We equip the fire brigades of refineries and large warehouses.
Crews need a radio-controlled tracked firefighting robot with a water cannon for places where heat or a weak roof makes it unsafe to send people.

1. Volume and cost: 60 a year, at a middle price. The maker is a sheet-metal and machine shop with a sand foundry on call. There is no money for press tools or moulds, and its only bending die for 3 inch pipe has a centre-line radius of 152 mm.
2. Water: 40 L/s at 8 bar from one trailing DN80 hose with a Storz B coupling. Water parts must stand 10 bar. Our nozzles use the 2.5 inch NH thread.
3. Jet: adjustable by remote control from a straight jet to a wide fog.
4. Aim: at least 50 degrees to each side, and from 20 to 60 degrees above level at 8 bar. If power fails, the aim must hold and a person must be able to change it.
5. Stability: no tipping on level ground at full flow, even at 10 bar.
6. Driving: 2 m/s on the level, 100 kg of kit on the deck, a 30 degree slope with that kit, a 150 mm step, and 2.4 kN of pull.
7. Size: through a 950 mm door, at most 1.5 m long, 1.1 m high without antennas, and 420 kg.
8. Environment: wading 400 mm deep, IP65 outside, and radiant heat close to a fire.
9. Endurance: 30 minutes at full drive power.
10. Emergency stop: it stops every drive without relying on software, and holds the robot on a slope.
11. Remote view: ahead, behind and along the jet, with gas and temperature readings.
12. Field service: fuses and control electronics reached with hand tools, without lifting the cannon off.

# The design

**1. What the jet does to the robot**

Water at 8 bar leaves at √(2 × 800,000 / 1,000) = 40 m/s, so 40 kg/s pushes back with 1.6 kN. At 10 bar the push is 2 kN. This load sets the layout.

The tilt axis stands 639 mm above the ground and 620 mm ahead of the last wheels. At 10 bar a level jet gives 2,000 × 0.639 = 1,280 N m about those wheels. The weight holds with about 3.63 kN × 0.31 m = 1,120 N m, so the robot would rear up.

- Lowering the axis below 0.56 m would cure it. But with the jet level, the camera under the barrel clears the bonnet by only about 11 mm, so it would strike.
- For a margin of a fifth, ballast in the nose would need (1.2 × 1,280 − 1,120) / (9.81 × 0.8) = 53 kg, which breaks the mass limit.
- I fit a hard stop at 15 degrees up instead. The moment falls to 2,000 × (0.639 cos 15° − 0.620 sin 15°) = 914 N m.

An overturn guard reads water pressure, pan angle and hull tilt. It raises the lower limit further, to keep the weight's moment 1.5 times the jet's.

**2. A sealed tub as the backbone**

A frame with separate boxes would need many seals below the waterline. One welded S235 tub, with 8 mm sides and a 4 mm floor, carries the running gear and keeps battery, drivers and motors dry. Its rim is faced after welding. A 5 mm cord in a 3.7 mm groove seals the lid with 1.3 mm of squeeze. The painted 2 mm shell above sheds water, carries lamps and switches, and shares the deck's load with four posts on the lid.

**3. Track drives that fit side by side**

Nine teeth at 76 mm pitch give a working radius of 109 mm.

| Case | Needed per side | Available |
|---|---|---|
| 2.4 kN pull | 2,400 × 0.109 / 2 = 131 N m, before rolling drag | 134 N m rated |
| 30 degrees, 470 kg | 2,305 × 0.109 / 2 = 126 N m, before rolling drag | 134 N m rated, 238 peak |

Each side has a 48 V, 1.8 kW brushless motor: 5.7 N m × 25 × 0.94 = 134 N m. Set across the hull, reducer and motor with brake need 112 + 227 = 339 mm a side, and the tub is 394 mm wide inside. Right-angle reducers lay the motors along the hull.

The 42CrMo4 output shaft runs in two 6007 bearings in its own housing, so track load stays off the reducer. At peak torque the track pulls 2.2 kN, and the outer bearing carries 2.2 × 110 / 58 = 4.2 kN before track preload.

**4. Wheels that keep the ground**

Fixed wheels would be simpler, but on rubble a few of them would carry the whole robot and the hull would take every blow. I use sprung swing arms with eight coil-over dampers. Five wheels a side stand on the ground, at 3,630 / 10 = 363 N each on average. The first wheel rides 45 mm higher and leads the track down from the idler. The third and fourth share a bogie, which saves an arm and damper a side.

The last arms have 148 N/mm springs against 68 elsewhere, since the jet shifts weight onto them. Arms are 12 mm S355. They turn on bronze bushes over hardened stainless rings that can be renewed.

**5. A waterway that turns twice**

A hose across the pan and tilt joints would kink and pull on the aim. Two rotary joints in stainless pipe avoid that. In 88.9 × 3 mm pipe the flow runs at 7.4 m/s, and 10 bar gives a hoop stress of 1 × 82.9 / 6 = 14 MPa. The wide bend uses the shop's 152 mm die; tighter ones are bought elbows.

Each joint has a cast housing, from the same pattern. Water pushes each apart with 1 MPa × π/4 × 82² = 5.3 kN, so an angular-contact 71817 takes the thrust and a 61819 steadies the other end.

**6. Aim that holds without power**

A spur drive with a brake would have to be released before anyone could turn it by hand. A 54:1 worm with a 4.8 degree helix holds itself, and a handwheel turns it directly. The motor gives 1.7 × 46/24 × 54 × 0.40 = 70 N m before spur losses, rated 68. The jet's line crosses both axes, so the drives face mainly weight and seal friction. On tilt the weight takes about 9 kg × 9.81 × 0.15 m = 13 N m.

Switches end the travel at 60 degrees each way in pan, and at 17 and 70 degrees in tilt. Hard stops stand 2 degrees beyond.

**7. Jet and fog from one sleeve**

Lip and cone leave a gap 7.3 mm wide at a mean diameter of 53 mm, or 1,230 mm². At 40 m/s it passes 40 L/s with a discharge coefficient of 0.81. The sheet leaves 60 degrees off the axis, as a 120 degree fog. A sleeve pushed forward turns it into a jet. Its bore is straight, so the 500 N actuator works mainly against seal friction.

**8. Power, stopping and leads**

- A 48 V, 60 Ah pack gives 60 / 90 = 0.67 h at full drive current.
- A radio stop that passed through the controller would rely on the controller's software. So the command radio has two safety-rated contacts of its own, in series with the stop button's two, and both stops act through a safety relay. It cuts the drivers' torque, the contactor, the monitor's motors and the brake supply. Each 16 N m brake holds 400 N m through the reducer.
- Four leads to the monitor slide through a grommet beside the riser. Bights under the deck pay out 200 mm.
- Two fan sprays of 8 L/min wet the deck, monitor, bonnet and tracks.
- Cameras look ahead, behind and along the barrel. A tower carries the gas and temperature head.

**Making 60 a year without dies**

- Tub, shell, arms and brackets: laser-cut plate and sheet, with straight folds and slots that need no dedicated tools.
- Axles, shafts, rings and wheels: turned from bar. Welded rings keep stock and are finished afterwards.
- Swivel housings: sand-cast A356, with draft, a core, and stock on machined faces.
- Gear cases: milled. Worms: screw-cut. Throated bronze wheels come from a gear cutter.
- Bought: tracks, dampers, drives, bearings, seals, electrics and short elbows.

**Building from the inside out**

1. Weld the tub, face its rim, leak-test and coat it.
2. Fit track drives, battery, electronics and lid.
3. Fit the feed pipe, then the shell.
4. Hang arms, wheels and idlers; draw the idlers back, fit the tracks and tension them.
5. Build and pressure-test the monitor on a bench, and bolt it on with eight M8 bolts.
6. Fit deck, bonnet and tower.

**Check against the brief**

| Need | Verdict |
|---|---|
| 1. Volume, tooling | No dies or moulds of our own, but missed on the tracks, which are moulded to order; their tooling and all other cost are not costed, and the robot's cost must be known before release. A track from an existing mould must replace them, and sprocket and wheels be matched to it, with the working radius kept near 109 mm, since speed and rated torque have no room to spare |
| 2. 40 L/s, 10 bar | Interfaces met: Storz B inlet, 2.5 inch NH outlet. The flow sum takes 8 bar at the nozzle, so the loss from the hose onward is still to be worked out; flow and pressure to be tested |
| 3. Jet to fog | 120 degree fog by geometry; to be tested |
| 4. Aim | Range met: 60 degrees each way, 17 to 70 up. At 8 bar the guard needs only about 14, so 20 stays free; at 10 bar it lifts the lower limit to about 21. Holding and hand effort to be tested, since the handwheel also turns the motor's gearbox |
| 5. No tipping | 914 against 1,120 N m at the stop. Sideways, at the pan stop, 1,706 × 0.611 − 518 × 0.31 = 882 against 3,630 × 0.31 = 1,125 N m; to be tested |
| 6. Speed | 176 rpm gives 2.0 m/s; to be tested |
| 6. Slope, pull | Before drag, the torque for each is within the rating; drag takes both into the peak range, so motor heat is to be tested. The drag, and how long it keeps the torque above the rating, must be worked out first; if the motors can't bear that, stronger ones must replace them. The pull also needs a grip of 0.66 |
| 6. Step, deck load | Idler centre at 265 mm suits the step; both to be tested |
| 7. Size | Met: 837 mm wide, 1.32 m long with the jet low, 965 mm high |
| 7. Mass | 370 kg estimated; to be weighed |
| 8. Wading, IP65, heat | The siren, range sensor, pressure transmitter and sprays' valve reach below the 400 mm waterline, where units without a rating for immersion would drown, so all four are IP67 types. Lamps and front camera reach as low, but are ordered only as sealed or waterproof: their orders must name IP67, and those for all other electrics outside the tub that lack a rating, from buttons and beacons to limit switches, aim motors and sleeve actuator, IP65. Wading, IP65 and heat to be tested |
| 9. Endurance | About 40 minutes before small loads; to be tested |
| 10. Stop | The button on the rear plate works without software. The stop on the operator's console works without the controller, but relies on the safety-rated program inside console and command radio. That misses the brief as worded; the buyer must say whether it will do, and hasn't yet. If it won't, a radio stop of plain circuits, without a program, must replace it. The command radio's contacts open the safety relay's two channels directly, also when the link is lost, and stay open until the operator resets them by radio. Both stops, and holding on the slope, to be tested |
| 11. View and readings | Three cameras and a sensor head are fitted. They are no use without a screen, so a bought operator's console goes out with each robot. It has screen, controls, stop and reset, and is ordered as one set with both radios, but isn't in the parts list yet. The radio link is to be tested |
| 12. Service | Missed in part. Two screws free the bonnet above the board's hatch; main fuse, charging fuse and radios also need tower and deck off. Safety relay, motor drivers and converters, with the converters' own fuses, lie under the lid, so the monitor must come off. The hatches over fuses and radios must grow to take in relay and converters, and the drivers need hatches of their own. Tower posts, junction box and siren must make way, and the lid be checked again under the deck's load |

Two trade-offs remain. The robot can't fire level. Reaching the battery means lifting off monitor, shell, feed pipe and lid. So for now does reaching motor drivers, converters or safety relay, but that is a miss, which the larger and added hatches must end.

Not yet in the model that follows:

- Holding up its release: lid hatches, track from stock, operator's console, missing IP ratings.

design.py (build123d, millimetres) builds the pieces and their assembly, and ends with product, the parts list, where each made piece names the folder of its shop programs. Its other words: bodies: what moves as one, the first standing still; joins: how the copies of a body hold; joints: a tree, each at 0 in the pose drawn; stops: copies that meet at the end of a range; loops: pins that close a linkage; couples: gears, screws, belts and cables; springs: their two ends; cables: drawn only; order: each copy with the way it comes from, and how far; show: about six seconds of the product at work; bends: pressed aside as the other moves; carries: the load of its use; yearly: how many are made in a year; spec: the ratings, loads, sizes and flows of such a product; drives: what moves each axis; tools: tool points with their payload. Part 1 of 5:

FILE: design.py
"""Tracked firefighting robot with a 40 L/s electric water monitor.

The nose points to -y. Side = +1 is the robot's left (+x), side = -1 its right.
"""
import math
from itertools import combinations

from build123d import *


BOTH = (1, -1)
SEAT, FLIP = (Align.CENTER, Align.CENTER, Align.MIN), Rot(180, 0, 0)
TIGHT, SNUG = 0.011, 0.02  # one ring of a bearing is pressed: on a shaft that is over size (k5 or k6), or in a seat that is under size (N7)
EASY = 0.02  # the other ring slides: on a shaft that is under size (g6), or in a seat that is over size (H7)
CLEAR = {3: 3.4, 4: 4.5, 5: 5.5, 6: 6.6, 8: 9, 10: 11, 12: 12.5, 16: 16.5}  # clearance holes

# ---- Tub ----
TUB_HALF, TUB_SIDE, TUB_FLOOR = 205, 8, 4
TUB_IN = TUB_HALF - TUB_SIDE
TUB_FRONT, TUB_REAR, TUB_BOTTOM, TUB_TOP = -508, 572, 102, 316
KNEE_Z, CHIN_Y = 202, -462
TUB_PROFILE = [(TUB_FRONT, TUB_TOP), (TUB_FRONT, KNEE_Z), (CHIN_Y, TUB_BOTTOM), (TUB_REAR, TUB_BOTTOM), (TUB_REAR, TUB_TOP)]
FLOOR_Z = TUB_BOTTOM + TUB_FLOOR
NOSE_HALF, NOSE_LONG, NOSE_THICK = 188, 102, 2
RIM_PLATE, RIM_THICK, RIM_INWARD, RIM_FRONT = 10, 8, 24, -470  # the plate is faced to its thickness once the tub is welded
RIM_X, RIM_Y = 213, TUB_REAR + 10  # at the sides and the tail, the lid's screws stand outside the tub and its seal
RIM_TAIL = [(TUB_HALF, 547), (TUB_HALF, RIM_Y + 2), (TUB_IN, RIM_Y + 10)]
LID_CORD, LID_GROOVE, LID_SEAL_IN = 5, (6.5, 3.7), 15  # squeezed 1.3, on a face that is flat to 0.1
LID_THICK, LID_HALF = 3, 222  # the welded shell has 6 of room on each side
LID_Z = TUB_TOP + RIM_THICK + LID_THICK
LID_SCREWS = [(s * RIM_X, y) for s in BOTH for y in (-460, -350, -40, 70, 180, 290, 400, 510)] + [(s * x, RIM_Y) for s in BOTH for x in (130, 188)]
FRONT_SCREWS = [(s * x, RIM_FRONT - 8) for s in BOTH for x in (50, 150)]  # inside the seal, so their heads have bonded seals
HATCHES, HATCH_SIZE = [(s * 93, 10) for s in BOTH], (64, 170)  # in the deck's opening beside the pipe, over the fuses and the radios
BOARD_AT, BOARD_HATCH = (0, -380), (146, 122)  # in the bonnet's opening, over the whole board and its plugs
COAMING_THICK, HATCH_THICK, HATCH_CORNER, HATCH_RIM = 8, 3, 10, 15
HATCH_SCREWS = {size: [(s * (size[0] + HATCH_RIM) / 2, v) for s in BOTH for v in rows] + [(u, s * (size[1] + HATCH_RIM) / 2) for s in BOTH for u in columns]
                for size, rows, columns in ((HATCH_SIZE, (-72, 0, 72), (0,)), (BOARD_HATCH, (-45, 45), (-55, 0, 55)))}
BREATHER_AT = (160, -400)
RIB_TOP, RIB_THICK, RIB_FLANGE, RIB_SCREW_X, RIB_ROWS = 266, 6, 60, 120, (20, 48)
RIBS = [(-386, -1), (-84, 1), (140, -1)]  # y of the web's back, and the way its flange points
TOW_EYES, TOW_BOSS = [(s * 140, 160) for s in BOTH], 24
ISOLATOR_AT, CHARGE_AT = (-25, 215), (48, 215)

# ---- Running gear: places are (y, z) ----
TRACK_X, TRACK_WIDE, TRACK_LINKS, BELT, LUG_TOP, CORD = 310, 148, 35, 10, 24, 4
HORN_HIGH, HORN_GAP, HORN_THICK, TOOTH_HOLE = 19, 26, 10, (32, 23)
WHEEL_D, WHEEL_WIDE, GROOVE_WIDE, GROOVE_DEEP = 106, 128, 52, 23
WHEEL_X = TRACK_X - WHEEL_WIDE / 2
WHEEL_Z = LUG_TOP + WHEEL_D / 2
HUB_D, HUB_END, CAP_D, CAP_THICK, CAP_PCD, CAP_SCREWS = 74, 140, 72, 4, 58, 4
WHEEL_BEARING = (20, 47, 14)  # 6204
WHEEL_SEAT, WHEEL_JOURNAL = WHEEL_BEARING[1] - 0.03, WHEEL_BEARING[0] - EASY  # the outer ring turns: the tight end of N7, since aluminium grows
WHEEL_SPAN, ROLLER_SPAN, IDLER_SPAN = (10, 112), (6, 104), (22, 106)  # outer faces of the bearings
COLLAR_D, WHEEL_SEAL, WHEEL_SEAL_AT, NUT_WASHER = 28, 7, 1, 3  # a lip seal runs on the axle's collar
ROAD_WHEELS = [(-416, 122), *((y, WHEEL_Z) for y in (-307, -174, -28, 110, 303))]
IDLER, IDLER_D = (-493, 265), 170
IDLER_BACK, IDLER_AHEAD, IDLER_SLOT = 42, 15, 20.6  # drawn back it frees 66 of track, pushed ahead it takes up 24
FORK_Y = IDLER[0] - IDLER_AHEAD - 12
ROLLER = (-80, 362)
SPROCKET, SPROCKET_D = (478, 205), 210
SPROCKET_TEETH, TOOTH_HIGH, SPROCKET_THICK, SPROCKET_PCD, SPROCKET_PILOT = 9, 13, 20, 76, 50
TRACK_ROUND = [(*IDLER, IDLER_D / 2), *((*ROAD_WHEELS[k], WHEEL_D / 2) for k in (0, 1, 5)), (*SPROCKET, SPROCKET_D / 2), (*ROLLER, WHEEL_D / 2)]
FIRST_LINK = 52  # along the cords from the top of the idler
ARM_X, ARM_THICK, BOGIE_X = 212, 12, 228
PIVOT_D, RACE_D, RACE_LONG = 25, 30, 38.5  # bush and seals run on a hardened stainless ring, which can be renewed
SLEEVE_D, BUSH_D, BUSH_LONG, END_PLAY = 46, 34, 30, 0.5
PIVOT_SEAL_D, PIVOT_SEAL, THRUST_WASHER, NIPPLE_AT = 37, 4, 1, 28
ARM_NIPPLE, BOGIE_NIPPLE = -45, -90  # down from the rear, where a grease gun gets between the wheels
SLEEVE_LONG, CLIP_AT = BUSH_LONG + 2 * PIVOT_SEAL, RACE_LONG + 2 * THRUST_WASHER
SLEEVE_AT = (CLIP_AT - SLEEVE_LONG) / 2
PIVOT_COLLAR = WHEEL_X + WHEEL_SPAN[0] - TUB_HALF - CLIP_AT
PIVOT_FIT, PIVOT_PRESS, PIVOT_DEEP = PIVOT_D - 0.05, PIVOT_D + 0.04, 47
SHAFT_D = 24.5  # outboard of its seat a cross shaft is coated, and the ring still passes
SHAFT_ROOT, SHAFT_BEVEL = 23, 6  # in the tub's side; the bevel takes a groove weld from inside, which is ground flush
PIVOT_BLOCK = (40, 48, 60)  # in the corner of floor, side and front rib
BOGIE_PIN, BOGIE_RANGE, EAR_Z = (-101, 110), (-12, 2), 150
BOGIE_FREE = 5  # on level ground its arm rises so far before the bogie can rock from stop to stop
BOGIE_ROOT, BOGIE_ROOT_OUT = 40, 5  # the pin's root fills the arm and stands out behind it for a fillet: 30 MPa with half the robot on one bogie
ARM_ROOT_R, EAR_R, BUMP_STOP = 34, 21, (30, 20, 20)
ARMS = [  # piece, pivot, far end, y of the damper, its sag under the robot's weight, the degrees that the arm rises to its bump stop, and its spring
    ("Front arm", ROAD_WHEELS[0], ROAD_WHEELS[1], -330, 6, 15, "Damper spring"),  # 30 of lift at the wheel
    ("Bogie arm", (-232, 174), BOGIE_PIN, -112, 6, 9, "Damper spring"),  # 21 at the pin, and up to 36 at a wheel
    ("Rear arm", (-36, 179), ROAD_WHEELS[4], 59, 6, 13, "Damper spring"),  # 35 at the wheel
    ("Rear arm", (157, 179), ROAD_WHEELS[5], 252, 4, 13, "Recoil spring"),
]
CROSS_SHAFTS = [arm[1] for arm in ARMS[1:]] + [(325, 187), (170, 292), (-250, 292)]
DAMPER_X, DAMPER_LONG, DAMPER_STROKE, DAMPER_THREAD = 256, 150, 32, 30  # the arm is on its bump stop 4 or more before the stroke ends
DAMPER_FACE, DAMPER_GUIDE, PISTON_LONG = 70, 8, 10
EYE_D, EYE_BORE, EYE_WIDE, STUD_SPIGOT = 24, 16, 14, 20
UPPER_STUD_D, LOWER_STUD_D, STUD_SHOULDER = 32, 26, 22  # spring, buffer and oil put 9 kN on a stud: 160 MPa
UPPER_STUDS = [(damper_y, EAR_Z + DAMPER_LONG - sag) for *_, damper_y, sag, _, _ in ARMS]
BUFFER_FROM, BUFFER_LONG = 28, 22  # the damper's body meets it 12 before the end of the stroke
SPRING_FROM, SPRING_SEAT_D, SPRING_RING = 24, 48, 8
SPRINGS = {  # outside, wire, active coils, fitted and free length
    "Damper spring": (46, 7, 6, 92, 100),  # 68 N/mm
    "Recoil spring": (50, 8.5, 5, 96, 100.5),  # 148 N/mm: the jet shifts the weight onto the last wheels
}
CARRIER_X, CARRIER_THICK = 380, 8
CARRIER_OUT = CARRIER_X + CARRIER_THICK
GUIDE_THICK, STOP_SIZE, JACK_OFF, JACK_SEAT, JACK_LONG = 10, 20, 10, 4, 90
STOP_Y = IDLER[0] + IDLER_BACK + 11
JACK_X = (TUB_HALF + GUIDE_THICK + JACK_OFF, CARRIER_OUT + JACK_OFF)
SKIRT_X, SKIRT_THICK, FLASH_THICK = 411, 3, 1.5
SKIRT = [(-516, 262, 90), (-508, 305, 40), (-464, 338, 20), (-418, 338, 40), (-72, 396, 20), (440, 315, 6), (470, 248, 12), (456, 226, 8),
         (-240, 213, 8), (-272, 191, 8), (-436, 184, 25), (-476, 201, 40), (-508, 229, 40)]
FLASH = [(-437, 259, 1), (360, 272, 1), (360, 279, 1), (-354, 315, 3)]  # the tip ends blunt
FLASH_SCREWS = [(-335, 297), (-193, 286), (79, 281)]
SKIRT_PEGS = [(-400, 228), (290, 250)]
SKIRT_RIM, SKIRT_RIM_WIDE = [(-510, 280), (-505, 304), (-463, 336), (-418, 336), (-84, 392)], 20

# ---- Final drive: z runs outboard from the tub's side; all ----
AXLE_BEARING, AXLE_LIP = (35, 62, 14), 34.9  # 6007, and the seal's track
AXLE_SPAN, AXLE_SPIGOT, AXLE_PCD, AXLE_FLANGE, AXLE_END = (-12, 60), 80, 104, 12, 70
SPROCKET_FROM = TRACK_X - SPROCKET_THICK / 2 - TUB_HALF
SPROCKET_TO = SPROCKET_FROM + SPROCKET_THICK
HUB_FROM, AXLE_FLANGE_D, AXLE_GROOVE = AXLE_END + 2, 142, (124, 4, 2.3)  # the groove's bore, width and depth
AXLE_KEYS = [(30, -56, 63, 8), (30, 92, 36, 8)]  # shaft d, middle, length, width; DIN 6885
REDUCER_SIZE, REDUCER_DEEP, REDUCER_RATIO, MOTOR_SIZE = 140, 112, 25, 110
MOTOR_FROM, MOTOR_TO, BRAKE_TO = -95, -252, -322

# ---- Shell: outer faces ----
SHEET, SHELL_HALF, SHELL_FRONT, SHELL_REAR, SHELL_BOTTOM = 2, 230, -516, 530, 325
CREASE_FRONT, CREASE_TOP, REAR_TOP = 424, (262, 484), 458
BROW_HALF, BROW_Z, APEX_HALF = 108, 449, 152
BROW_GAP = 2.5  # the bonnet's lip slides out over fascia and surround
DECK_LINE = [(SHELL_FRONT, BROW_Z), (-462, 481), (-275, 503), (-135, 521), (78, 528), (490, 498)]
APEX, TAIL = DECK_LINE[4], DECK_LINE[5]
SEAM = 0.5
STRIP_SLOTS, STRIP_SLOT_FROM, STRIP_SLOT_PITCH, STRIP_SLOT = 11, -418, 23, (7, 17)
VENTS, VENT_AT, VENT_PITCH = 6, (205, 402), 9
SHELL_FOOT, SHELL_FOOT_THICK, FOOT_REACH, SHELL_PAD = (24, 88, 27), 5, 76, (20, 36, 6)  # the foot's hole leaves its screw 2.5 of play all round
SHELL_SCREWS = [(s * x, y) for x, y in ((103, SHELL_FRONT + FOOT_REACH), (75, SHELL_REAR - SHEET - FOOT_REACH)) for s in BOTH]  # under bonnet and deck
DECK_SCREW_Y, DECK_SCREW_IN, TAB_SIZE, TAB_THICK = (-180, -94, 52, 445), 20, (30, 28), 5
GROMMET_AT = (108, -222)
DECK_FROM = GROMMET_AT[1]  # deck and bonnet part at the riser and the leads, and each comes off round them
BONNET_SCREW_Y, HOOK_Y, HOOK_THICK, HOOK_GRIP = -254, -400, 5, 14
LAMP_Z, LAMP_X, LAMP_D, PORT_X, PORT_D, LAMP_DEEP = 389, 129, 62, 35, 43, 44
FASCIA = [(140, 333), (196, 360), (196, 410), (BROW_HALF + 5, BROW_Z - BROW_GAP)]
FASCIA_SLOTS = [(66, 22), (76, 34), (86, 22)]
FASCIA_STUDS = [(s * 80, z) for s in BOTH for z in (346, 434)]
BEACON_AT, KEY_AT, BUTTON_AT, ANTENNA_AT = (180, 290), (180, 388), (178, 450), (165, 493)
ANTENNA_HIGH, ANTENNA_COILS = 590, (168, 398)
STOP_AT, REAR_CAMERA_AT = (135, 420), (-135, 420)
SPRAY_AT, SPRAY_TOE_IN, PANEL_SCREW_Y = (158, 122), 10, (242, 325, 498)
TOWER_FRONT, TOWER_TOP, TOWER_TOP_REAR, TOWER_REAR = 120, 837, 250, 328
TOWER_HALF, TOWER_TOP_HALF, TOWER_FOOT = 48, 36, 26
POST_Y, POST_D = (135, 305), 16
TOWER_SCREWS = [(s * 63, y) for s in BOTH for y in POST_Y]
SHIELD = [(552, None), (664, 212), (792, 190), (832, None)]  # height, and how far back the cheek reaches
HEAD_Y, HEAD_BOSS, HEIGHT = 160, 5, 965
HEAD_GROMMET = (0, HEAD_Y + 30)

# ---- Feed pipe; all ----
PIPE_D, PIPE_WALL, PIPE_Z, PIPE_END = 88.9, 3, 392, 580  # DN80
PIPE_BORE = PIPE_D - 2 * PIPE_WALL
SHORT_R = 76.2  # centre-line radius of an ASME B16.9 short-radius elbow
SWEEP_R = 152.4  # the 6 inch bending die for 3 inch pipe
PAN_Y = -210
BRIDGE_THICK, BRIDGE_HALF_LONG, BRIDGE_TOP_HALF, BRIDGE_LEG_X, BRIDGE_FOOT_X = 8, 90, 98, 142, LID_HALF
BRIDGE_Z = PIPE_Z + SHORT_R + BRIDGE_THICK
BRIDGE_SCREWS = [(s * RIM_X, PAN_Y + dy) for s in BOTH for dy in (-62, 62)]
FOOT_THICK, FOOT_Y, FOOT_HALF = 5, 533, 90
FOOT_SCREWS = [(s * 72, RIM_Y) for s in BOTH]
FLANGE_D, FLANGE_THICK, FLANGE_PCD, FLANGE_BOLTS, GASKET, GASKET_SET = 160, 14, 134, 8, 2, 1.7
FLANGE_Z = BRIDGE_Z + GASKET_SET
BOSS_HOLE, BOSS_LONG, VALVE_Y, TRANSMITTER_LONG = 25, 22, 380, 54
G_HALF, G_THREE, NH = (20.96, 1.814), (87.88, 2.309), (77.9, 3.387)  # G1/2, G3 and 2.5 inch NH: diameter, pitch

# ---- Swivel: z runs from the barrel's mouth to the gooseneck, the worm lies at +y ----
BARREL_D, BAND_D, BAND_FROM, BARREL_LONG, LIP_D, LIP_LONG = 128, 138, 75, 123, 132, 26
RING_THICK, PAN_NECK, TILT_NECK, RING_PCD, RING_BOLTS = 12, 23, 10, 124, 6
RING_TOP = BARREL_LONG + RING_THICK
RISER_D, RISER_WALL, COLLAR_OUT, WATERWAY = 101.6, 5.7, 8, 70
LOWER_BEARING, UPPER_BEARING, LOWER_AT, UPPER_AT = (95, 120, 13), (85, 110, 13), 4, 92  # 61819, and the angular-contact 71817
NUT_AT, NUT_D, NUT_HIGH, NUT_PITCH = UPPER_AT + UPPER_BEARING[2], 100, 10, 1.5  # M85 x 1.5; with the 71817 it takes the water's thrust of 5.3 kN
WORM_Z, WORM_OFF, WORM_BOSS, WORM_HALF, CAP_HIGH = 57, 66, (44, 48), 66, 6
WORM_MODULE, WORM_TEETH, WORM_LONG, WORM_WHEEL_WIDE, WORM_WHEEL_BORE = 2, 54, 36, 20, 88
WORM_BACKLASH, WORM_HELIX = 0.3, 4.8  # under the angle of friction, so the worm locks itself
WORM_LEAD = round(math.pi * WORM_MODULE / math.cos(math.radians(WORM_HELIX)), 3)
WORM_WHEEL_D = WORM_TEETH * WORM_MODULE / math.cos(math.radians(WORM_HELIX))
WORM_D = 2 * WORM_OFF - WORM_WHEEL_D
WORM_FACE, WORM_RIM_D, WORM_HUB_D = 16, 114, 100  # the wheel is throated, so it meets the worm along a line
WORM_BEARING = (15, 32, 9)  # 6002
WORM_SEAT, WORM_JOURNAL, WORM_SPAN = WORM_BEARING[1] + EASY, WORM_BEARING[0] + TIGHT, WORM_HALF - 0.1  # H7 and k6; 0.2 of end play
WORM_SCREWS = [(u, v) for u in (-15, 15) for v in (-17, 17)]
SEAL_D, SEAL_LAND, SEAL_AT, SPINDLE_END = 82, 81.7, 122, 130
SENSOR_Z, SENSOR_ANGLE, SENSOR_TIP, SENSOR_LONG = 40, -59, 52, 49
GREASE_ANGLE, NIPPLES = -36, [(BAND_D, 87), (BARREL_D, 42)]  # one feeds the upper bearing, the other worm and lower bearing
PLUG_ANGLE, PLUG_D = -83, 10  # at the worm wheel's height; taken out, it lets the old grease go
# The jet stops at 15 degrees up: 10 bar then give 914 N m about the last wheels against the weight's 1120, where a level jet would give 1280.
PAN_LIMITS, TILT_LIMITS, TILT_POSE, OVERRUN = (-60, 60), (-3, 50), 20, 2  # the switch points, and how far behind them the stops stand
PAN_RANGE, TILT_RANGE = ((low - OVERRUN, high + OVERRUN) for low, high in (PAN_LIMITS, TILT_LIMITS))
LIMIT_HOLES = sorted({SENSOR_ANGLE + a for a in PAN_LIMITS} | {SENSOR_ANGLE - a for a in TILT_LIMITS})
STOP_RING_D, STOP_NOTCH_D, STOP_RING_AT, STOP_RING_THICK = 111, 100, WORM_Z + WORM_WHEEL_WIDE / 2, 8
STOP_ANGLE, STOP_SCREW, STOP_SEAT, STOP_Z = 180, 10, 71, STOP_RING_AT + STOP_RING_THICK / 2
SWIVEL_KEY = (WORM_WHEEL_BORE, WORM_Z + STOP_RING_THICK / 2, 28, 6)  # through worm wheel and stop ring; DIN 6885
SPUR_MODULE, PINION_TEETH, GEAR_TEETH, SPUR_WIDE, SPUR_FROM = 1.5, 24, 46, 12, 76
SPUR_BACKLASH, GEAR, PINION = 0.12, (GEAR_TEETH, 12, 24), (PINION_TEETH, 8, 22)  # teeth, bore, hub
SPUR_OFF = SPUR_MODULE * (PINION_TEETH + GEAR_TEETH) / 2
CASE_WIDE, CASE_BELOW, CASE_ABOVE, CASE_PLATE, CASE_DEEP, CASE_POCKET = 84, 42, 88, 8, 34, 28
CASE_SCREWS = [(u, v) for u in (-34, 80) for v in (-34, 34)]
AIM_MOTOR, AIM_MOTOR_LONG, AIM_MOTOR_SCREW = 56, 68, 20
GEAR_PIN_AT, WHEEL_HUB_AT, WHEEL_PIN, WORM_END = 94, 112, 10, 130
HANDWHEEL_D, HANDWHEEL_OUT, EXTENSION_D, EXTENSION_LONG, LUG_AT, LUG_THICK = 125, 30, 15, 204, 212, 8

# ---- Gooseneck ----
PAN_MOUTH_Z, RETURN_LEAN, WORM_SLOPE, DRAIN_ANGLE = 607, 28, 23, 26
RUN_Z = PAN_MOUTH_Z + RING_TOP + PAN_NECK + SHORT_R
TILT_Y = PAN_Y - (SWEEP_R + SHORT_R) * math.sin(math.radians(RETURN_LEAN))
TILT_Z = RUN_Z - (SWEEP_R + SHORT_R) * math.cos(math.radians(RETURN_LEAN))
TILT_MOUTH_X = -SHORT_R - COLLAR_OUT
RUN_LONG = RING_TOP + TILT_NECK - TILT_MOUTH_X - SWEEP_R

# ---- Nozzle: z runs along the jet from the tilt axis, y is up ----
NOZZLE_D, BODY_FROM, SPIGOT_FROM, MOUTH, SPIGOT_D = 96, 108, 193, 280, 80
NIPPLE_END, NIPPLE_BORE, WASHER_SET, VANES_D, VANES_LONG = 134, 64, 2.5, 70, 24
VANES_FROM = NIPPLE_END + WASHER_SET
SWIVEL_NUT_D, SWIVEL_NUT_BORE, SWIVEL_NUT_END, SWIVEL_CLIP_AT = 100, 85, 152, 143
NOZZLE_SEAL, NOZZLE_SEAL_D, SPIGOT_LAND = 251, 74.7, 79.5  # the greased O-ring is squeezed 12%
GUIDE_RINGS, GUIDE_RING = (231, 270), (77, 6)  # PTFE strips, on which alone the sleeve rides: groove and width
SLEEVE_RANGE = (-8, 27)  # drawn right back it uncovers the ring gap, for a fog of 120 degrees; pushed out it turns the sheet into a jet
SLEEVE_FROM, SLEEVE_TO = SPIGOT_FROM + 1 - SLEEVE_RANGE[0], 286
RING_D, RING_FROM, RING_TO, RING_SEAT = 106, 278, 292, 92
CONE_D, CONE_FROM, CONE_TO, STEM_D = 62, MOUTH + 5, 320, 12
FOG_SLOPE = math.tan(math.radians(90 - 60))  # lip and cone throw the sheet 60 degrees off the axis
CLAMP_D, CLAMP_THICK, BRACKET_AT, YOKE_AT = 110, 12, 180, 236
ACTUATOR_AT, ACTUATOR_FROM, ACTUATOR_MOTOR, ROD_INSIDE = (74, 10), 56, -46, 70
CAMERA_Y, CAMERA_SIZE, CAMERA_FROM, CAMERA_TO, CAMERA_SCREW = -114, 56, 98, 180, 136
BLOCK_SIZE = (30, 25, 30)
BLOCK_Y = CAMERA_Y + CAMERA_SIZE / 2 + SHEET + 3

# ---- Electrics; all ----
BATTERY_SIZE = (336, 298, RIB_TOP - FLOOR_Z)
BATTERY_Y = (RIBS[0][0] + RIBS[1][0]) / 2
BATTERY_SCREWS = [(s * RIB_SCREW_X, t * (RIBS[1][0] - BATTERY_Y + RIB_ROWS[0])) for s in BOTH for t in BOTH]
TRAY_HALF, TRAY_Y, TRAY_THICK = 174, (-46, 335), 6
TRAY_Z = RIB_TOP + TRAY_THICK
TRAY_SCREWS = [(s * RIB_SCREW_X, y + way * RIB_ROWS[k]) for s in BOTH for (y, way), k in ((RIBS[1], 1), (RIBS[2], 0))]
AHEAD, ASTERN, LEFT, RIGHT = (0, -1), (0, 1), (1, 0), (-1, 0)
UNITS = {  # size, places on the tray, and sockets as (face, offset along it, height, cable d)
    "Motor driver": ((100, 130, 42), [(112, 250), (-112, 250)], {
        "motor": (ASTERN, 0, 18, 12), "encoder": (ASTERN, 30, 12, 6),
        **{f"{name} {face}": (way, *size) for face, way in (("left", LEFT), ("right", RIGHT))
           for name, size in (("plus", (-45, 23, 9)), ("minus", (5, 12, 9)), ("torque off", (20, 24, 5)), ("link", (32, 12, 9)), ("bus", (54, 12, 5)))}}),
    "Contactor": ((44, 56, 44), [(0, 205)], {
        "in": (ASTERN, 0, 34, 9), "left": (LEFT, 0, 23, 9), "right": (RIGHT, 0, 23, 9),
        "tap left": (AHEAD, 14, 7, 4), "tap right": (AHEAD, -14, 7, 4), "coil": (AHEAD, 0, 30, 4)}),
    "Safety relay": ((36, 80, 40), [(147, 20)], {"board": (AHEAD, 0, 18, 7), "radio": (AHEAD, 0, 34, 5), "button": (ASTERN, 8, 34, 5), "drivers": (ASTERN, -8, 24, 5)}),
    "Main fuse": ((30, 70, 28), [(77, 15)], {"in": (AHEAD, 0, 18, 9), "out": (ASTERN, 0, 18, 9)}),
    "Charge fuse": ((24, 56, 24), [(108, 15)], {"battery": (AHEAD, 0, 14, 8), "charger": (ASTERN, 0, 14, 8)}),
    "Converter 24 V": ((70, 60, 30), [(-68, 125)], {"plus": (LEFT, 0, 7, 4), "minus": (LEFT, -16, 7, 4), "enable": (LEFT, -16, 25, 3), "out": (AHEAD, 24, 12, 8)}),
    "Converter 12 V": ((56, 44, 24), [(72, 125)], {"plus": (RIGHT, 0, 7, 4), "minus": (RIGHT, -16, 7, 4), "enable": (RIGHT, -16, 19, 3), "out": (AHEAD, -20, 18, 4)}),
    "Command radio": ((26, 80, 40), [(-76, 22)], {"data": (AHEAD, 0, 30, 4), "stop": (LEFT, -20, 34, 5), "supply": (ASTERN, 0, 22, 4), "aerial": (ASTERN, 0, 34, 4)}),
    "Video radio": ((30, 80, 40), [(-107, 22)], {"video": (AHEAD, 0, 16, 6), "supply": (ASTERN, 0, 22, 4), "aerial": (ASTERN, 0, 34, 4)}),
}
UNIT_EAR, SOCKET_LONG = 9, 4
BOARD_SIZE, BOARD_THICK, BOARD_LIFT = (130, 84), 1.6, 6
BOARD_HOLES = [(a * 60, b * 37) for a in BOTH for b in BOTH]
BOARD_PLUGS = {  # x, y, and how far apart their pegs stand; no two are alike: Mini-Fit 6-way, Micro-Fit 6, 2, 4, 8, 16 and 10-way, and XH 3-way
    "supply": (-44, 35, 8.4), "bus": (-6, 35, 0), "coil": (12, 35, 0), "brakes": (25, 35, 0), "stop": (44, 35, 4.7),
    "monitor": (-34, -35, 16.7), "lights": (2, -35, 7.7), "radio": (40, -35, None)}
PEG_OUT = 2.32
PLUG_PEGS = sorted({(x + s * apart / 2, y + math.copysign(PEG_OUT, y)) for x, y, apart in BOARD_PLUGS.values() if apart is not None for s in BOTH})
SHELF_SCREWS = [(s * RIB_SCREW_X, RIBS[0][0] - RIB_ROWS[1]) for s in BOTH]
POLES, POLE_HIGH = [(77, 110), (-14, 110), (108, 110)], 28  # plus, minus, and the plug of the charging lead
JUNCTION_AT, JUNCTION_SIZE, SIREN_AT = (-140, 172), (90, 120, 60), (157, 205)
SIREN_FOOT, SIREN_SCREWS, SIREN_PAD = (30, 72), [(0, s * 28) for s in BOTH], 6
COAX_GLANDS, STOP_GLAND = [(s * 140, 470) for s in BOTH], (110, 470)


# ======================================================================== sketch and sheet helpers
def half_section(*corners):
    """Half of a turned piece, from corners (diameter, z) or (diameter, z, chamfer)."""
    with BuildSketch(Plane.XZ) as sketch:
        Polygon(*[(d / 2, z) for d, z, *_ in corners], align=None)
        for d, z, *size in corners:
            if size:
                chamfer(sketch.vertices().sort_by_distance((d / 2, z, 0))[0], size[0])
    return sketch.sketch


def outline(*corners):
    """A flat outline, from corners (x, y) or (x, y, radius)."""
    area = sum(a[0] * b[1] - a[1] * b[0] for a, b in zip(corners, corners[1:] + corners[:1]))
    with BuildSketch() as sketch:
        Polygon(*[c[:2] for c in corners][::1 if area > 0 else -1], align=None)
        for x, y, *radius in corners:
            if radius:
                fillet(sketch.vertices().sort_by_distance((x, y, 0))[0], radius[0])
    return sketch.sketch


def polar(radius, angle, centre=(0, 0)):
    return centre[0] + radius * math.cos(math.radians(angle)), centre[1] + radius * math.sin(math.radians(angle))


def circle_of(pcd, count, start=0):
    return [polar(pcd / 2, start + 360 * k / count) for k in range(count)]


def wraps(discs):
    """For a band drawn anticlockwise round discs (x, y, r): the angles at which it meets and leaves each."""
    leave = [math.degrees(math.atan2(b[1] - a[1], b[0] - a[0]) - math.acos((a[2] - b[2]) / math.dist(a[:2], b[:2])))
             for a, b in zip(discs, discs[1:] + discs[:1])]
    return [(a, a + (b - a) % 360) for a, b in zip(leave[-1:] + leave, leave)]


def band(discs, grown=0):
    """The outline of that band."""
    ends = [[polar(r + grown, a, (x, y)) for a in (meet, (meet + leave) / 2, leave)] for (x, y, r), (meet, leave) in zip(discs, wraps(discs))]
    with BuildSketch() as sketch:
        with BuildLine():
            for arc, following in zip(ends, ends[1:] + ends[:1]):
                ThreePointArc(*arc)
                Line(arc[2], following[0])
        make_face()
    return sketch.sketch


def tooth_flank(module, teeth, backlash, helix=0, shift=0):
    """Radius and half the gap's angle at root, middle and tip of a 20 degree tooth."""
    pitch = module * teeth / 2 / math.cos(math.radians(helix))
    pressure = math.atan(math.tan(math.radians(20)) / math.cos(math.radians(helix)))

    def half_gap(r):
        roll = math.acos(min(pitch * math.cos(pressure) / r, 1))
        return 90 / teeth + math.degrees((backlash / 2 - shift * math.tan(pressure)) / pitch + math.tan(roll) - roll - math.tan(pressure) + pressure)

    return [(r, half_gap(r)) for r in (pitch + shift - 1.25 * module, pitch + shift, pitch + shift + module)]


def involute_gear(module, teeth, backlash):
    """The outline of a spur gear with a gap on +x."""
    (root, narrow), _, (tip, wide) = flank = tooth_flank(module, teeth, backlash)
    with BuildSketch() as sketch:
        with BuildLine():
            for k in range(teeth):
                a, b = 360 * k / teeth, 360 * (k + 1) / teeth
                Line(polar(root, a - narrow), polar(root, a + narrow))
                ThreePointArc(*[polar(r, a + half) for r, half in flank])
                ThreePointArc(polar(tip, a + wide), polar(tip, (a + b) / 2), polar(tip, b - wide))
                ThreePointArc(*[polar(r, b - half) for r, half in flank[::-1]])
        make_face()
    return sketch.sketch


def facing(corners):
    """The normal of a facet whose corners run anticlockwise."""
    corners = [Vector(c) for c in corners]
    return sum((a.cross(b) for a, b in zip(corners, corners[1:] + corners[:1])), Vector()).normalized()


def folded(thick, radius, *facets, seams=()):
    """Sheet folded along the edges that its facets share. A facet lists the corners of its show face
    anticlockwise; seams (corner, next corner, gap) draw a free edge back for a weld."""
    normals = [facing(corners) for corners in facets]
    faces = [Face(Wire.make_polygon(corners)) for corners in facets]
    edges = [list(zip(corners, corners[1:] + corners[:1])) for corners in facets]

    def draw_back(k, a, b, by):
        inward = normals[k].cross(Vector(b) - Vector(a)).normalized()
        faces[k] = faces[k].split(Plane(Vector(a) + inward * by, z_dir=inward), Keep.TOP)
        return Vector(a) + inward * by, inward

    for a, b, gap in seams:
        draw_back(next(k for k, sides in enumerate(edges) if (a, b) in sides), a, b, gap)
    creases = []
    for i, j in combinations(range(len(facets)), 2):
        for a, b in (edge for edge in edges[i] if edge[::-1] in edges[j]):
            along, angle = (Vector(b) - Vector(a)).normalized(), normals[i].get_angle(normals[j])
            convex = normals[i].cross(normals[j]).dot(along) > 0
            reach = radius + thick * convex
            back = reach * math.tan(math.radians(angle / 2))
            creases.append(((i, draw_back(i, a, b, back)), (j, draw_back(j, b, a, back)), along, angle, reach if convex else -reach))
    solids = [Solid.extrude(face, normal * -thick) for face, normal in zip(faces, normals)]
    for first, second, along, angle, reach in creases:
        start, normal = first[1][0], normals[first[0]]
        spans = [[(v.center() - start).dot(along) for v in faces[k].vertices() if abs((v.center() - point).dot(inward)) < 1e-4]
                 for k, (point, inward) in (first, second)]
        a, b = start + along * max(map(min, spans)), start + along * min(map(max, spans))
        section = Face(Wire.make_polygon([a, b, b - normal * thick, a - normal * thick]))
        solids.append(Solid.revolve(section, angle, Axis(start - normal * reach, along if reach > 0 else -along)))
    return solids[0].fuse(*solids[1:], tol=1e-4).clean() if creases else solids[0]


def strips(profile, x0, x1):
    """Facets from x0 to x1 along a (y, z) profile; the show face lies to the right of its way."""
    return [[(x0, *a), (x0, *b), (x1, *b), (x1, *a)] for a, b in zip(profile, profile[1:])]


def across(*corners):
    """A facet that is symmetric about x = 0, from its corners on +x."""
    return [*corners, *((-x, y, z) for x, y, z in corners[::-1])]


def frame(origin, z_dir=(0, 0, 1), x_dir=None):
    """A place whose z points along z_dir, and whose x lies as near to x_dir as it can."""
    z = Vector(z_dir).normalized()
    x = Vector(x_dir or ((0, 1, 0) if abs(z.X) > 0.9 else (1, 0, 0)))
    return Location(Plane(Vector(origin), x_dir=x - z * x.dot(z), z_dir=z))


def on_side(side, x, at):
    """A place on the running gear with z outboard and x to the rear."""
    return frame((side * x, *at), (side, 0, 0))


def flat_side(side, x, thick, at=(0, 0)):
    """The place of a plate that is drawn in (y, z) and has its inboard face at x."""
    return frame((x if side > 0 else -x - thick, *at), (1, 0, 0))


def less(a, b):
    return a[0] - b[0], a[1] - b[1]


# ---- The shell's faces ----
def strip_x(y):
    return BROW_HALF + (APEX_HALF - BROW_HALF) * (y - SHELL_FRONT) / (APEX[0] - SHELL_FRONT)


def deck_z(y):
    (y0, z0), (y1, z1) = next((a, b) for a, b in zip(DECK_LINE, DECK_LINE[1:]) if y <= b[0] or b == TAIL)
    return z0 + (z1 - z0) * (y - y0) / (y1 - y0)


def shoulder_z(x, y):
    return (CREASE_FRONT + (CREASE_TOP[1] - CREASE_FRONT) * (y - SHELL_FRONT) / (CREASE_TOP[0] - SHELL_FRONT)
            + (BROW_Z - CREASE_FRONT) * (SHELL_HALF - x) / (SHELL_HALF - BROW_HALF))


PANEL_FALL = (CREASE_TOP[1] - REAR_TOP) / (SHELL_REAR - CREASE_TOP[0])
PANEL_LEAN = (APEX[1] - CREASE_TOP[1] - PANEL_FALL * (CREASE_TOP[0] - APEX[0])) / (SHELL_HALF - APEX_HALF)


def panel_z(x, y):
    return CREASE_TOP[1] - PANEL_FALL * (y - CREASE_TOP[0]) + PANEL_LEAN * (SHELL_HALF - x)


TAIL_HALF = SHELL_HALF - (TAIL[1] - panel_z(SHELL_HALF, TAIL[0])) / PANEL_LEAN


def deck_x(y):
    return strip_x(y) if y <= APEX[0] else APEX_HALF + (TAIL_HALF - APEX_HALF) * (y - APEX[0]) / (TAIL[0] - APEX[0])


def on_deck(x, y, x_dir=None):
    return frame((x, y, deck_z(y)), (0, deck_z(y - 1) - deck_z(y), 1), x_dir)


def on_panel(side, at):
    return frame((side * at[0], at[1], panel_z(*at)), (side * PANEL_LEAN, PANEL_FALL, 1), (side * PANEL_LEAN, PANEL_FALL, 0))


def panel_screw(side, y):
    """A screw of a switch panel, with x toward the strip or wall that its tab is welded to."""
    (x0, y0), (x1, y1) = ((APEX_HALF, APEX[0]), (SHELL_HALF, CREASE_TOP[0])) if y < CREASE_TOP[0] else ((SHELL_HALF, CREASE_TOP[0]), (SHELL_HALF, SHELL_REAR))
    x, along = x0 + (x1 - x0) * (y - y0) / (y1 - y0), Vector(side * (x1 - x0), y1 - y0, panel_z(x1, y1) - panel_z(x0, y0))
    normal = Vector(side * PANEL_LEAN, PANEL_FALL, 1)
    return frame((side * x, y, panel_z(x, y)), normal, side * along.cross(normal)) * Pos((0.7 if y < CREASE_TOP[0] else 0.92) - DECK_SCREW_IN, 0, 0)


def on_rear(x, z, y=SHELL_REAR):
    return frame((x, y, z), (0, 1, 0))


def on_front(x, z, y=SHELL_FRONT):
    return frame((x, y, z), (0, -1, 0))


def tower_x(z):
    return TOWER_TOP_HALF + (TOWER_HALF - TOWER_TOP_HALF) * (TOWER_TOP - z) / (TOWER_TOP - deck_z(TOWER_FRONT))


def deck_tab(side, y):
    """Over a tab of deck or bonnet, with x toward the edge that it is welded to."""
    return on_deck(side * (deck_x(y) - DECK_SCREW_IN + SHEET * (y > APEX[0])), y, (side, deck_x(y) - deck_x(y + 1), 0))


DECK_SCREWS, BONNET_SCREWS = [deck_tab(s, y) for s in BOTH for y in DECK_SCREW_Y], [deck_tab(s, BONNET_SCREW_Y) for s in BOTH]
NOSE = frame((0, (TUB_FRONT + CHIN_Y) / 2, (KNEE_Z + TUB_BOTTOM) / 2), (0, TUB_BOTTOM - KNEE_Z, TUB_FRONT - CHIN_Y))


def track_links():
    """(y, z, outward angle) of every half pitch along the track's inner face: links, with a tooth hole between each two."""
    runs = []
    for (y, z, r), (meet, leave), following in zip(TRACK_ROUND, wraps(TRACK_ROUND), TRACK_ROUND[1:] + TRACK_ROUND[:1]):
        straight = math.sqrt(math.dist((y, z), following[:2]) ** 2 - (r - following[2]) ** 2)
        runs.append(((y, z), r, meet, leave, math.radians(leave - meet) * (r + CORD), straight))
    length, stations = sum(run[4] + run[5] for run in runs), []
    for k in range(2 * TRACK_LINKS):
        s = (FIRST_LINK + k * length / (2 * TRACK_LINKS)) % length
        for centre, r, meet, leave, arc, straight in runs:
            if s <= arc + straight:
                angle = meet + (leave - meet) * min(s / arc, 1)
                stations.append((*polar(max(s - arc, 0), angle + 90, polar(r, angle, centre)), angle))
                break
            s -= arc + straight
    return stations


SPROCKET_PHASE = min(track_links()[1::2], key=lambda hole: abs(hole[2] % 360 - 360) if hole[0] > SPROCKET[0] else 360)[2]


# ======================================================================== tub
def make_tub_floor():
    with BuildPart() as floor:
        add(folded(TUB_FLOOR, 4, *strips(TUB_PROFILE, -TUB_IN, TUB_IN)))
        with Locations(*[on_rear(x, z, TUB_REAR) for x, z in (ISOLATOR_AT, CHARGE_AT)]):
            Hole(24.5 / 2, 2 * TUB_FLOOR)
    return floor.part


def make_tub_side():
    with BuildPart() as side:
        extrude(outline(TUB_PROFILE[0], *[(*corner, 8) for corner in TUB_PROFILE[1:-1]], TUB_PROFILE[-1]), TUB_SIDE)
        with Locations(ROAD_WHEELS[0]):
            Hole((PIVOT_D + 0.5) / 2)
        with Locations(*CROSS_SHAFTS):
            Hole((SHAFT_ROOT + 0.2) / 2)
        with Locations(*UPPER_STUDS):
            Hole((STUD_SPIGOT + 0.2) / 2)
        with Locations(SPROCKET):
            Hole(AXLE_SPIGOT / 2)
            with Locations(*circle_of(AXLE_PCD, 4, 45)):
                Hole(CLEAR[10] / 2)
    return side.part


def inside_tub(by):
    """The tub's plan, drawn in on all sides."""
    with BuildSketch() as sketch:
        with Locations((0, (TUB_FRONT + TUB_REAR) / 2)):
            RectangleRounded(2 * (TUB_HALF - by), TUB_REAR - TUB_FRONT - 2 * by, 35 - by)
    return sketch.sketch


def make_tub_rim():
    wide, deep = LID_GROOVE
    inner, rear = TUB_HALF - RIM_INWARD, TUB_REAR - RIM_INWARD
    with BuildPart() as rim:
        extrude(symmetric([(TUB_HALF, TUB_FRONT), (TUB_HALF, -486), (LID_HALF, -476), (LID_HALF, SHELL_REAR), *RIM_TAIL], 2), RIM_THICK)
        extrude(symmetric([(inner, RIM_FRONT), (inner, rear)], 11), RIM_THICK, mode=Mode.SUBTRACT)
        with BuildSketch(Plane.XY.offset(RIM_THICK)):
            add(inside_tub(LID_SEAL_IN - wide / 2))
            add(inside_tub(LID_SEAL_IN + wide / 2), mode=Mode.SUBTRACT)
        extrude(amount=-deep, mode=Mode.SUBTRACT)
        with Locations(*LID_SCREWS, *FRONT_SCREWS):
            Hole(6 / 2)
        with Locations(*BRIDGE_SCREWS, *FOOT_SCREWS):
            Hole(8 / 2)
    return rim.part


def make_tow_boss():
    with BuildPart() as boss:
        revolve(half_section((12, 0), (40, 0, 1), (40, TOW_BOSS, 1), (12, TOW_BOSS)), Axis.Z)
    return boss.part


def make_pivot_block():  # its hole is blind, so the tub stays tight
    with BuildPart() as block:
        with Locations((FLOOR_Z - ROAD_WHEELS[0][1], 0, 0)):
            Box(*PIVOT_BLOCK, align=(Align.MIN, Align.CENTER, Align.MAX))
        Hole(PIVOT_D / 2, PIVOT_DEEP)
    return block.part


def make_rib():
    high = RIB_TOP - FLOOR_Z
    with BuildPart() as rib:
        add(folded(RIB_THICK, 6, *strips([(RIB_FLANGE, high), (0, high), (0, 0)], -TUB_IN, TUB_IN)))
        with BuildSketch(Plane.XZ):
            with Locations((0, 68)), GridLocations(100, 1, 3, 1):
                RectangleRounded(70, 80, 20)
        extrude(amount=-RIB_THICK, mode=Mode.SUBTRACT)
        with Locations(*[(s * RIB_SCREW_X, row, high) for s in BOTH for row in RIB_ROWS]):
            Hole(6 / 2, RIB_THICK)
    return rib.part


def make_nose_plate():
    with BuildPart() as plate:
        with BuildSketch():
            RectangleRounded(2 * NOSE_HALF, NOSE_LONG, 3)
        extrude(amount=NOSE_THICK)
    return plate.part


def hatch_outline(size, grown=0):
    with BuildSketch() as sketch:
        RectangleRounded(size[0] + 2 * grown, size[1] + 2 * grown, HATCH_CORNER + grown)
    return sketch.sketch


def make_lid():
    with BuildPart() as lid:
        extrude(symmetric([(LID_HALF, TUB_FRONT), (LID_HALF, SHELL_REAR), *RIM_TAIL], 2), LID_THICK)
        for places, d in ((LID_SCREWS + FRONT_SCREWS, CLEAR[6]), (BRIDGE_SCREWS + FOOT_SCREWS, CLEAR[8]), ([JUNCTION_AT], 25.5), ([BREATHER_AT], 24.5),
                          ([*COAX_GLANDS, STOP_GLAND], CLEAR[12])):
            with Locations(*places):
                Hole(d / 2)
        for at, size in (*((at, HATCH_SIZE) for at in HATCHES), (BOARD_AT, BOARD_HATCH)):
            extrude(Pos(*at) * hatch_outline(size, -3), LID_THICK, mode=Mode.SUBTRACT)
    return lid.part


def hatch_plate(size, thick, hole, window=True):
    with BuildPart() as plate:
        extrude(hatch_outline(size, HATCH_RIM), thick)
        if window:
            extrude(hatch_outline(size), thick, mode=Mode.SUBTRACT)
        with Locations(*HATCH_SCREWS[size]):
            Hole(hole / 2)
    return plate.part


def make_coaming():  # seal-welded to the lid inside and out, which closes its tapped holes
    return hatch_plate(HATCH_SIZE, COAMING_THICK, 5)


def make_hatch_gasket():
    return hatch_plate(HATCH_SIZE, GASKET, CLEAR[5])


def make_hatch():
    return hatch_plate(HATCH_SIZE, HATCH_THICK, CLEAR[5], window=False)


def make_board_coaming():  # seal-welded like the other two
    return hatch_plate(BOARD_HATCH, COAMING_THICK, 5)


def make_board_gasket():
    return hatch_plate(BOARD_HATCH, GASKET, CLEAR[5])


def make_board_hatch():
    return hatch_plate(BOARD_HATCH, HATCH_THICK, CLEAR[5], window=False)


def make_siren_pad():
    with BuildPart() as pad:
        with BuildSketch():
            RectangleRounded(*SIREN_FOOT, 4)
        extrude(amount=SIREN_PAD)
        with Locations(*SIREN_SCREWS):
            Hole(4 / 2)
    return pad.part


def post_top(x, y):
    return on_deck(x, y) * Pos(0, 0, -SHEET)

def deck_post(y):
    """It stands on the lid, square to the deck, and carries deck and tower."""
    with BuildPart() as post:
        Cylinder(POST_D / 2, 250, align=(Align.CENTER, Align.CENTER, Align.MAX))
        split(bisect_by=Plane(post_top(0, y).inverse() * Pos(0, 0, LID_Z)), keep=Keep.TOP)
        Hole(5 / 2, 12)
    return post.part


def make_front_post():
    return deck_post(POST_Y[0])


def make_rear_post():
    return deck_post(POST_Y[1])


def unit_screws(name, at=(0, 0)):
    return [(at[0], at[1] + s * (UNITS[name][0][1] / 2 + UNIT_EAR)) for s in BOTH]


def unit_socket(name, label):
    """A socket's place on its unit, with z pointing out."""
    (wide, long, _), _, sockets = UNITS[name]
    (x, y), offset, high, _ = sockets[label]
    return frame((x * wide / 2 + abs(y) * offset, y * long / 2 + abs(x) * offset, high), (x, y, 0))


def make_tray():
    with BuildPart() as tray:
        with BuildSketch():
            with Locations((0, sum(TRAY_Y) / 2)):
                RectangleRounded(2 * TRAY_HALF, TRAY_Y[1] - TRAY_Y[0], 8)
        extrude(amount=TRAY_THICK)
        with Locations(*TRAY_SCREWS):
            Hole(CLEAR[6] / 2)
        with Locations(*[screw for name, (_, places, _) in UNITS.items() for at in places for screw in unit_screws(name, at)]):
            Hole(4 / 2)
    return tray.part


def make_board_shelf():
    (ear, row), half, rear = SHELF_SCREWS[0], BOARD_SIZE[0] / 2 + 5, BOARD_AT[1] + BOARD_SIZE[1] / 2 + 3
    with BuildPart() as shelf:
        extrude(symmetric([(ear + 12, row - 12), (ear + 12, row + 12), (half, row + 12), (half, rear)], 5), TRAY_THICK)
        with Locations(*SHELF_SCREWS):
            Hole(CLEAR[6] / 2)
        with Locations(BOARD_AT), Locations(*BOARD_HOLES):
            Hole(4.2 / 2)
    return shelf.part


def make_control_board():
    with BuildPart() as board:
        with BuildSketch():
            Rectangle(*BOARD_SIZE)
        extrude(amount=BOARD_THICK)
        with Locations(*BOARD_HOLES):
            Hole(3.2 / 2)
        with Locations(*PLUG_PEGS):
            Hole(3 / 2)
    return board.part


# ======================================================================== running gear
def bearing_end(start, span, washer=0):
    """Corners of an axle from its collar at start: two bearing seats, and the M16 thread for the nut that clamps rings and spacer."""
    d, wide, first = WHEEL_JOURNAL, WHEEL_BEARING[2], start + washer
    end = first + span[1] - span[0]
    return [(d, start), (d, first + wide + 1), (d - 0.6, first + wide + 2), (d - 0.6, end - wide - 2), (d, end - wide - 1), (d, end - 2, 0.5),
            *threaded_end(16, end - 2, 23 + NUT_WASHER)]


def threaded_end(d, start, long):
    relief, neck = {16: (4, 13), 12: (3.5, 9.4), 8: (2.5, 6.2)}[d]
    return [(neck, start), (neck, start + relief), (d, start + relief), (d, start + long, d / 12), (0, start + long)]


def ring_seat():
    """Corners along the seat of a pivot's ring and thrust washers, and past the groove of their circlip."""
    return [(PIVOT_FIT, 0), (PIVOT_FIT, CLIP_AT), (23.9, CLIP_AT), (23.9, CLIP_AT + 1.3), (PIVOT_FIT, CLIP_AT + 1.3)]


def make_cross_shaft():
    long = CARRIER_X - TUB_HALF
    with BuildPart() as shaft:
        revolve(half_section((0, -TUB_SIDE), (SHAFT_ROOT, -TUB_SIDE, SHAFT_BEVEL), (SHAFT_ROOT, 0), *ring_seat(), (PIVOT_FIT, CLIP_AT + 5),
                             (SHAFT_D, CLIP_AT + 6), (SHAFT_D, long, 0.5), (16, long), (16, long + 30, 1.3), (0, long + 30)), Axis.Z)
    return shaft.part


def make_pivot_axle():  # pressed into its block and not welded, so it keeps its temper
    foot = -TUB_SIDE - PIVOT_DEEP
    with BuildPart() as axle:
        revolve(half_section((0, foot), (PIVOT_PRESS, foot, 1), (PIVOT_PRESS, -TUB_SIDE), (PIVOT_FIT, 1 - TUB_SIDE), (PIVOT_FIT, CLIP_AT, 0.3),
                             *bearing_end(CLIP_AT, WHEEL_SPAN, PIVOT_COLLAR)), Axis.Z)
    return axle.part


def make_pivot_collar():  # it takes the front arm's thrust, and the wheel's seal runs on it
    return spacer(COLLAR_D, 20.1, PIVOT_COLLAR)


def stub_axle(plate_x):
    start = WHEEL_X + WHEEL_SPAN[0] - plate_x - ARM_THICK
    with BuildPart() as axle:
        revolve(half_section((0, -ARM_THICK), (20, -ARM_THICK, 1), (20, 0), (COLLAR_D, 0), (COLLAR_D, start, 0.5), *bearing_end(start, WHEEL_SPAN)), Axis.Z)
    return axle.part


def make_stub_axle():
    return stub_axle(ARM_X)


def make_bogie_axle():
    return stub_axle(BOGIE_X)


def make_roller_axle():
    start = CARRIER_X - WHEEL_X - WHEEL_WIDE + ROLLER_SPAN[0]
    with BuildPart() as axle:
        revolve(half_section((0, -30), (16, -30, 1.3), (16, 0), (COLLAR_D, 0), (COLLAR_D, start, 0.5), *bearing_end(start, ROLLER_SPAN)), Axis.Z)
    return axle.part


def make_bogie_pin():  # fillet-welded behind the arm, and in its bevel in front, which is ground flush; the arm is then stress-relieved
    foot = -ARM_THICK - BOGIE_ROOT_OUT
    with BuildPart() as pin:
        revolve(half_section((0, foot), (BOGIE_ROOT, foot, 0.5), (BOGIE_ROOT, 0, 2.5), *ring_seat(), (PIVOT_FIT, CLIP_AT + 5, 1), (0, CLIP_AT + 5)), Axis.Z)
    return pin.part


def damper_stud(plate_x, thick, d):
    start, pin = DAMPER_X - EYE_WIDE / 2 - plate_x - thick, EYE_BORE - 0.05
    end = start + EYE_WIDE + 0.2
    with BuildPart() as stud:
        revolve(half_section((0, -thick), (STUD_SPIGOT, -thick, 1), (STUD_SPIGOT, 0), (d, 0), (d, start - 8), (STUD_SHOULDER, start), (pin, start, 0.8), (pin, end, 0.5),
                             *threaded_end(12, end, 20)), Axis.Z)
    return stud.part


def make_upper_stud():
    return damper_stud(TUB_IN, TUB_SIDE, UPPER_STUD_D)


def make_lower_stud():
    return damper_stud(ARM_X, ARM_THICK, LOWER_STUD_D)


def make_bump_stop():
    with BuildPart() as stop:
        Box(*BUMP_STOP, align=SEAT)
    return stop.part


def sleeve_section(stock=0):
    bore, seat, far = BUSH_D - 2 * stock, PIVOT_SEAL_D, SLEEVE_LONG - PIVOT_SEAL
    return half_section((seat, 0, 0.3), (SLEEVE_D, 0, 1), (SLEEVE_D, SLEEVE_LONG, 1), (seat, SLEEVE_LONG, 0.3), (seat, far), (bore, far, 0.3 + stock),
                        (bore, PIVOT_SEAL, 0.3 + stock), (seat, PIVOT_SEAL))


def make_arm_sleeve():
    with BuildPart() as sleeve:
        revolve(sleeve_section(), Axis.Z)
        with Locations(radial(0, SLEEVE_D / 2, NIPPLE_AT)):
            Hole(6 / 2, 8)
    return sleeve.part


def swing_arm(pivot, end, damper_y, end_r=22, end_hole=20):
    end, ear = less(end, pivot), less((damper_y, EAR_Z), pivot)
    with BuildPart() as arm:
        extrude(band([(0, 0, ARM_ROOT_R), (*end, end_r), (*ear, EAR_R)]), ARM_THICK)
        for at, d in (((0, 0), SLEEVE_D), (end, end_hole), (ear, STUD_SPIGOT)):
            with Locations(at):
                Hole((d + 0.2) / 2)
    return arm.part


def make_front_arm():
    return swing_arm(*ARMS[0][1:4])


def make_bogie_arm():
    return swing_arm(*ARMS[1][1:4], BOGIE_ROOT / 2 + 11, BOGIE_ROOT)


def make_rear_arm():
    return swing_arm(*ARMS[2][1:4])


def make_bogie_beam():  # the welded sleeve backs the web under the slot
    ends = [less(wheel, BOGIE_PIN) for wheel in ROAD_WHEELS[2:4]]
    stud = less((ARMS[1][3], EAR_Z), BOGIE_PIN)  # the damper's stud stands between two horns, which end the swing
    reach, (low, high) = math.hypot(*stud), (math.degrees(math.atan2(stud[1], stud[0])) - a for a in BOGIE_RANGE[::-1])
    with BuildPart() as beam:
        with BuildSketch():
            add(band([(*polar(reach, high + 30), 10), (*ends[0], 20), (*ends[1], 20), (*polar(reach, low - 30), 10)]))
            SlotArc(Edge.make_circle(reach, start_angle=low + 0.4, end_angle=high - 0.4), LOWER_STUD_D + 0.6, mode=Mode.SUBTRACT)
        extrude(amount=ARM_THICK)
        Hole((SLEEVE_D + 0.2) / 2)
        with Locations(*ends):
            Hole(20.2 / 2)
    return beam.part


def coil_spring(name):
    d, wire, _, fitted, _ = SPRINGS[name]
    with BuildPart() as spring:
        Cylinder(d / 2, fitted, align=SEAT)
        Hole(d / 2 - wire)
    return spring.part


def make_damper_spring():
    return coil_spring("Damper spring")


def make_recoil_spring():
    return coil_spring("Recoil spring")


def make_spring_ring():  # M30 x 1.5, locked by a set screw
    with BuildPart() as ring:
        revolve(half_section((DAMPER_THREAD, 0), (SPRING_SEAT_D, 0, 0.5), (SPRING_SEAT_D, SPRING_RING, 0.5), (DAMPER_THREAD, SPRING_RING)), Axis.Z)
        with Locations(*circle_of(39.5, 2)):
            Hole(3.5 / 2)
        with Locations(radial(90, SPRING_SEAT_D / 2, SPRING_RING / 2)):
            Hole(4 / 2, 11)
    return ring.part


def grooved_tread(d):
    """Corners along a tread whose groove clears the track's guide horns."""
    a, b, root = (WHEEL_WIDE - GROOVE_WIDE) / 2, (WHEEL_WIDE + GROOVE_WIDE) / 2, d - 2 * GROOVE_DEEP
    return [(d, 0, 2), (d, a), (root, a), (root, b), (d, b), (d, WHEEL_WIDE, 2)]


def bearing_bore(span):
    """Corners down a wheel's bore, between the shoulders for its two bearings."""
    seat, wide = WHEEL_SEAT, WHEEL_BEARING[2]
    return [(seat, span[1] - wide), (41, span[1] - wide), (41, span[0] + wide), (seat, span[0] + wide)]


def make_road_wheel():
    seat = WHEEL_SEAT
    with BuildPart() as wheel:
        revolve(half_section((seat, 0, 0.5), *grooved_tread(WHEEL_D), (HUB_D, WHEEL_WIDE), (HUB_D, HUB_END, 0.5), (seat, HUB_END, 0.5),
                             *bearing_bore(WHEEL_SPAN)), Axis.Z)
        with Locations(Pos(0, 0, HUB_END)), Locations(*circle_of(CAP_PCD, CAP_SCREWS, 20)):
            Hole(3 / 2, 11)
    return wheel.part


def ring_spacer(span):
    """Between the inner rings; its collar keeps it in line while the wheel is off."""
    long = span[1] - span[0] - 2 * WHEEL_BEARING[2]
    with BuildPart() as tube:
        revolve(half_section((20.5, 0, 0.5), (28, 0, 0.3), (28, long / 2 - 6), (40, long / 2 - 6, 1), (40, long / 2 + 6, 1), (28, long / 2 + 6),
                             (28, long, 0.3), (20.5, long, 0.5)), Axis.Z)
    return tube.part


def make_wheel_spacer():
    return ring_spacer(WHEEL_SPAN)


def make_roller_spacer():
    return ring_spacer(ROLLER_SPAN)


def make_hub_cap():
    with BuildPart() as cap:
        revolve(half_section((0, -2), (WHEEL_BEARING[1] - 0.2, -2, 0.5), (WHEEL_BEARING[1] - 0.2, 0), (CAP_D, 0), (CAP_D, CAP_THICK, 1), (0, CAP_THICK)), Axis.Z)
        with Locations(Pos(0, 0, CAP_THICK)), Locations(*circle_of(CAP_PCD, CAP_SCREWS, 20)):
            CounterSinkHole(CLEAR[3] / 2, 6.72 / 2, counter_sink_angle=90)
    return cap.part


def make_top_roller():
    seat, dish = WHEEL_SEAT, ROLLER_SPAN[0]
    with BuildPart() as roller:
        revolve(half_section((seat, dish, 0.5), (86, dish), (86, 0, 1), *grooved_tread(WHEEL_D), (seat, WHEEL_WIDE, 0.5), *bearing_bore(ROLLER_SPAN)), Axis.Z)
    return roller.part


def make_idler():
    seat = WHEEL_SEAT
    dish = [(seat, IDLER_SPAN[0], 0.5), (96, IDLER_SPAN[0]), (96, 14, 2), (IDLER_D - 12, 14), (IDLER_D - 12, 0, 1)]
    with BuildPart() as idler:
        revolve(half_section(*dish, *grooved_tread(IDLER_D), *[(d, WHEEL_WIDE - z, *size) for d, z, *size in dish[::-1]], *bearing_bore(IDLER_SPAN)), Axis.Z)
    return idler.part
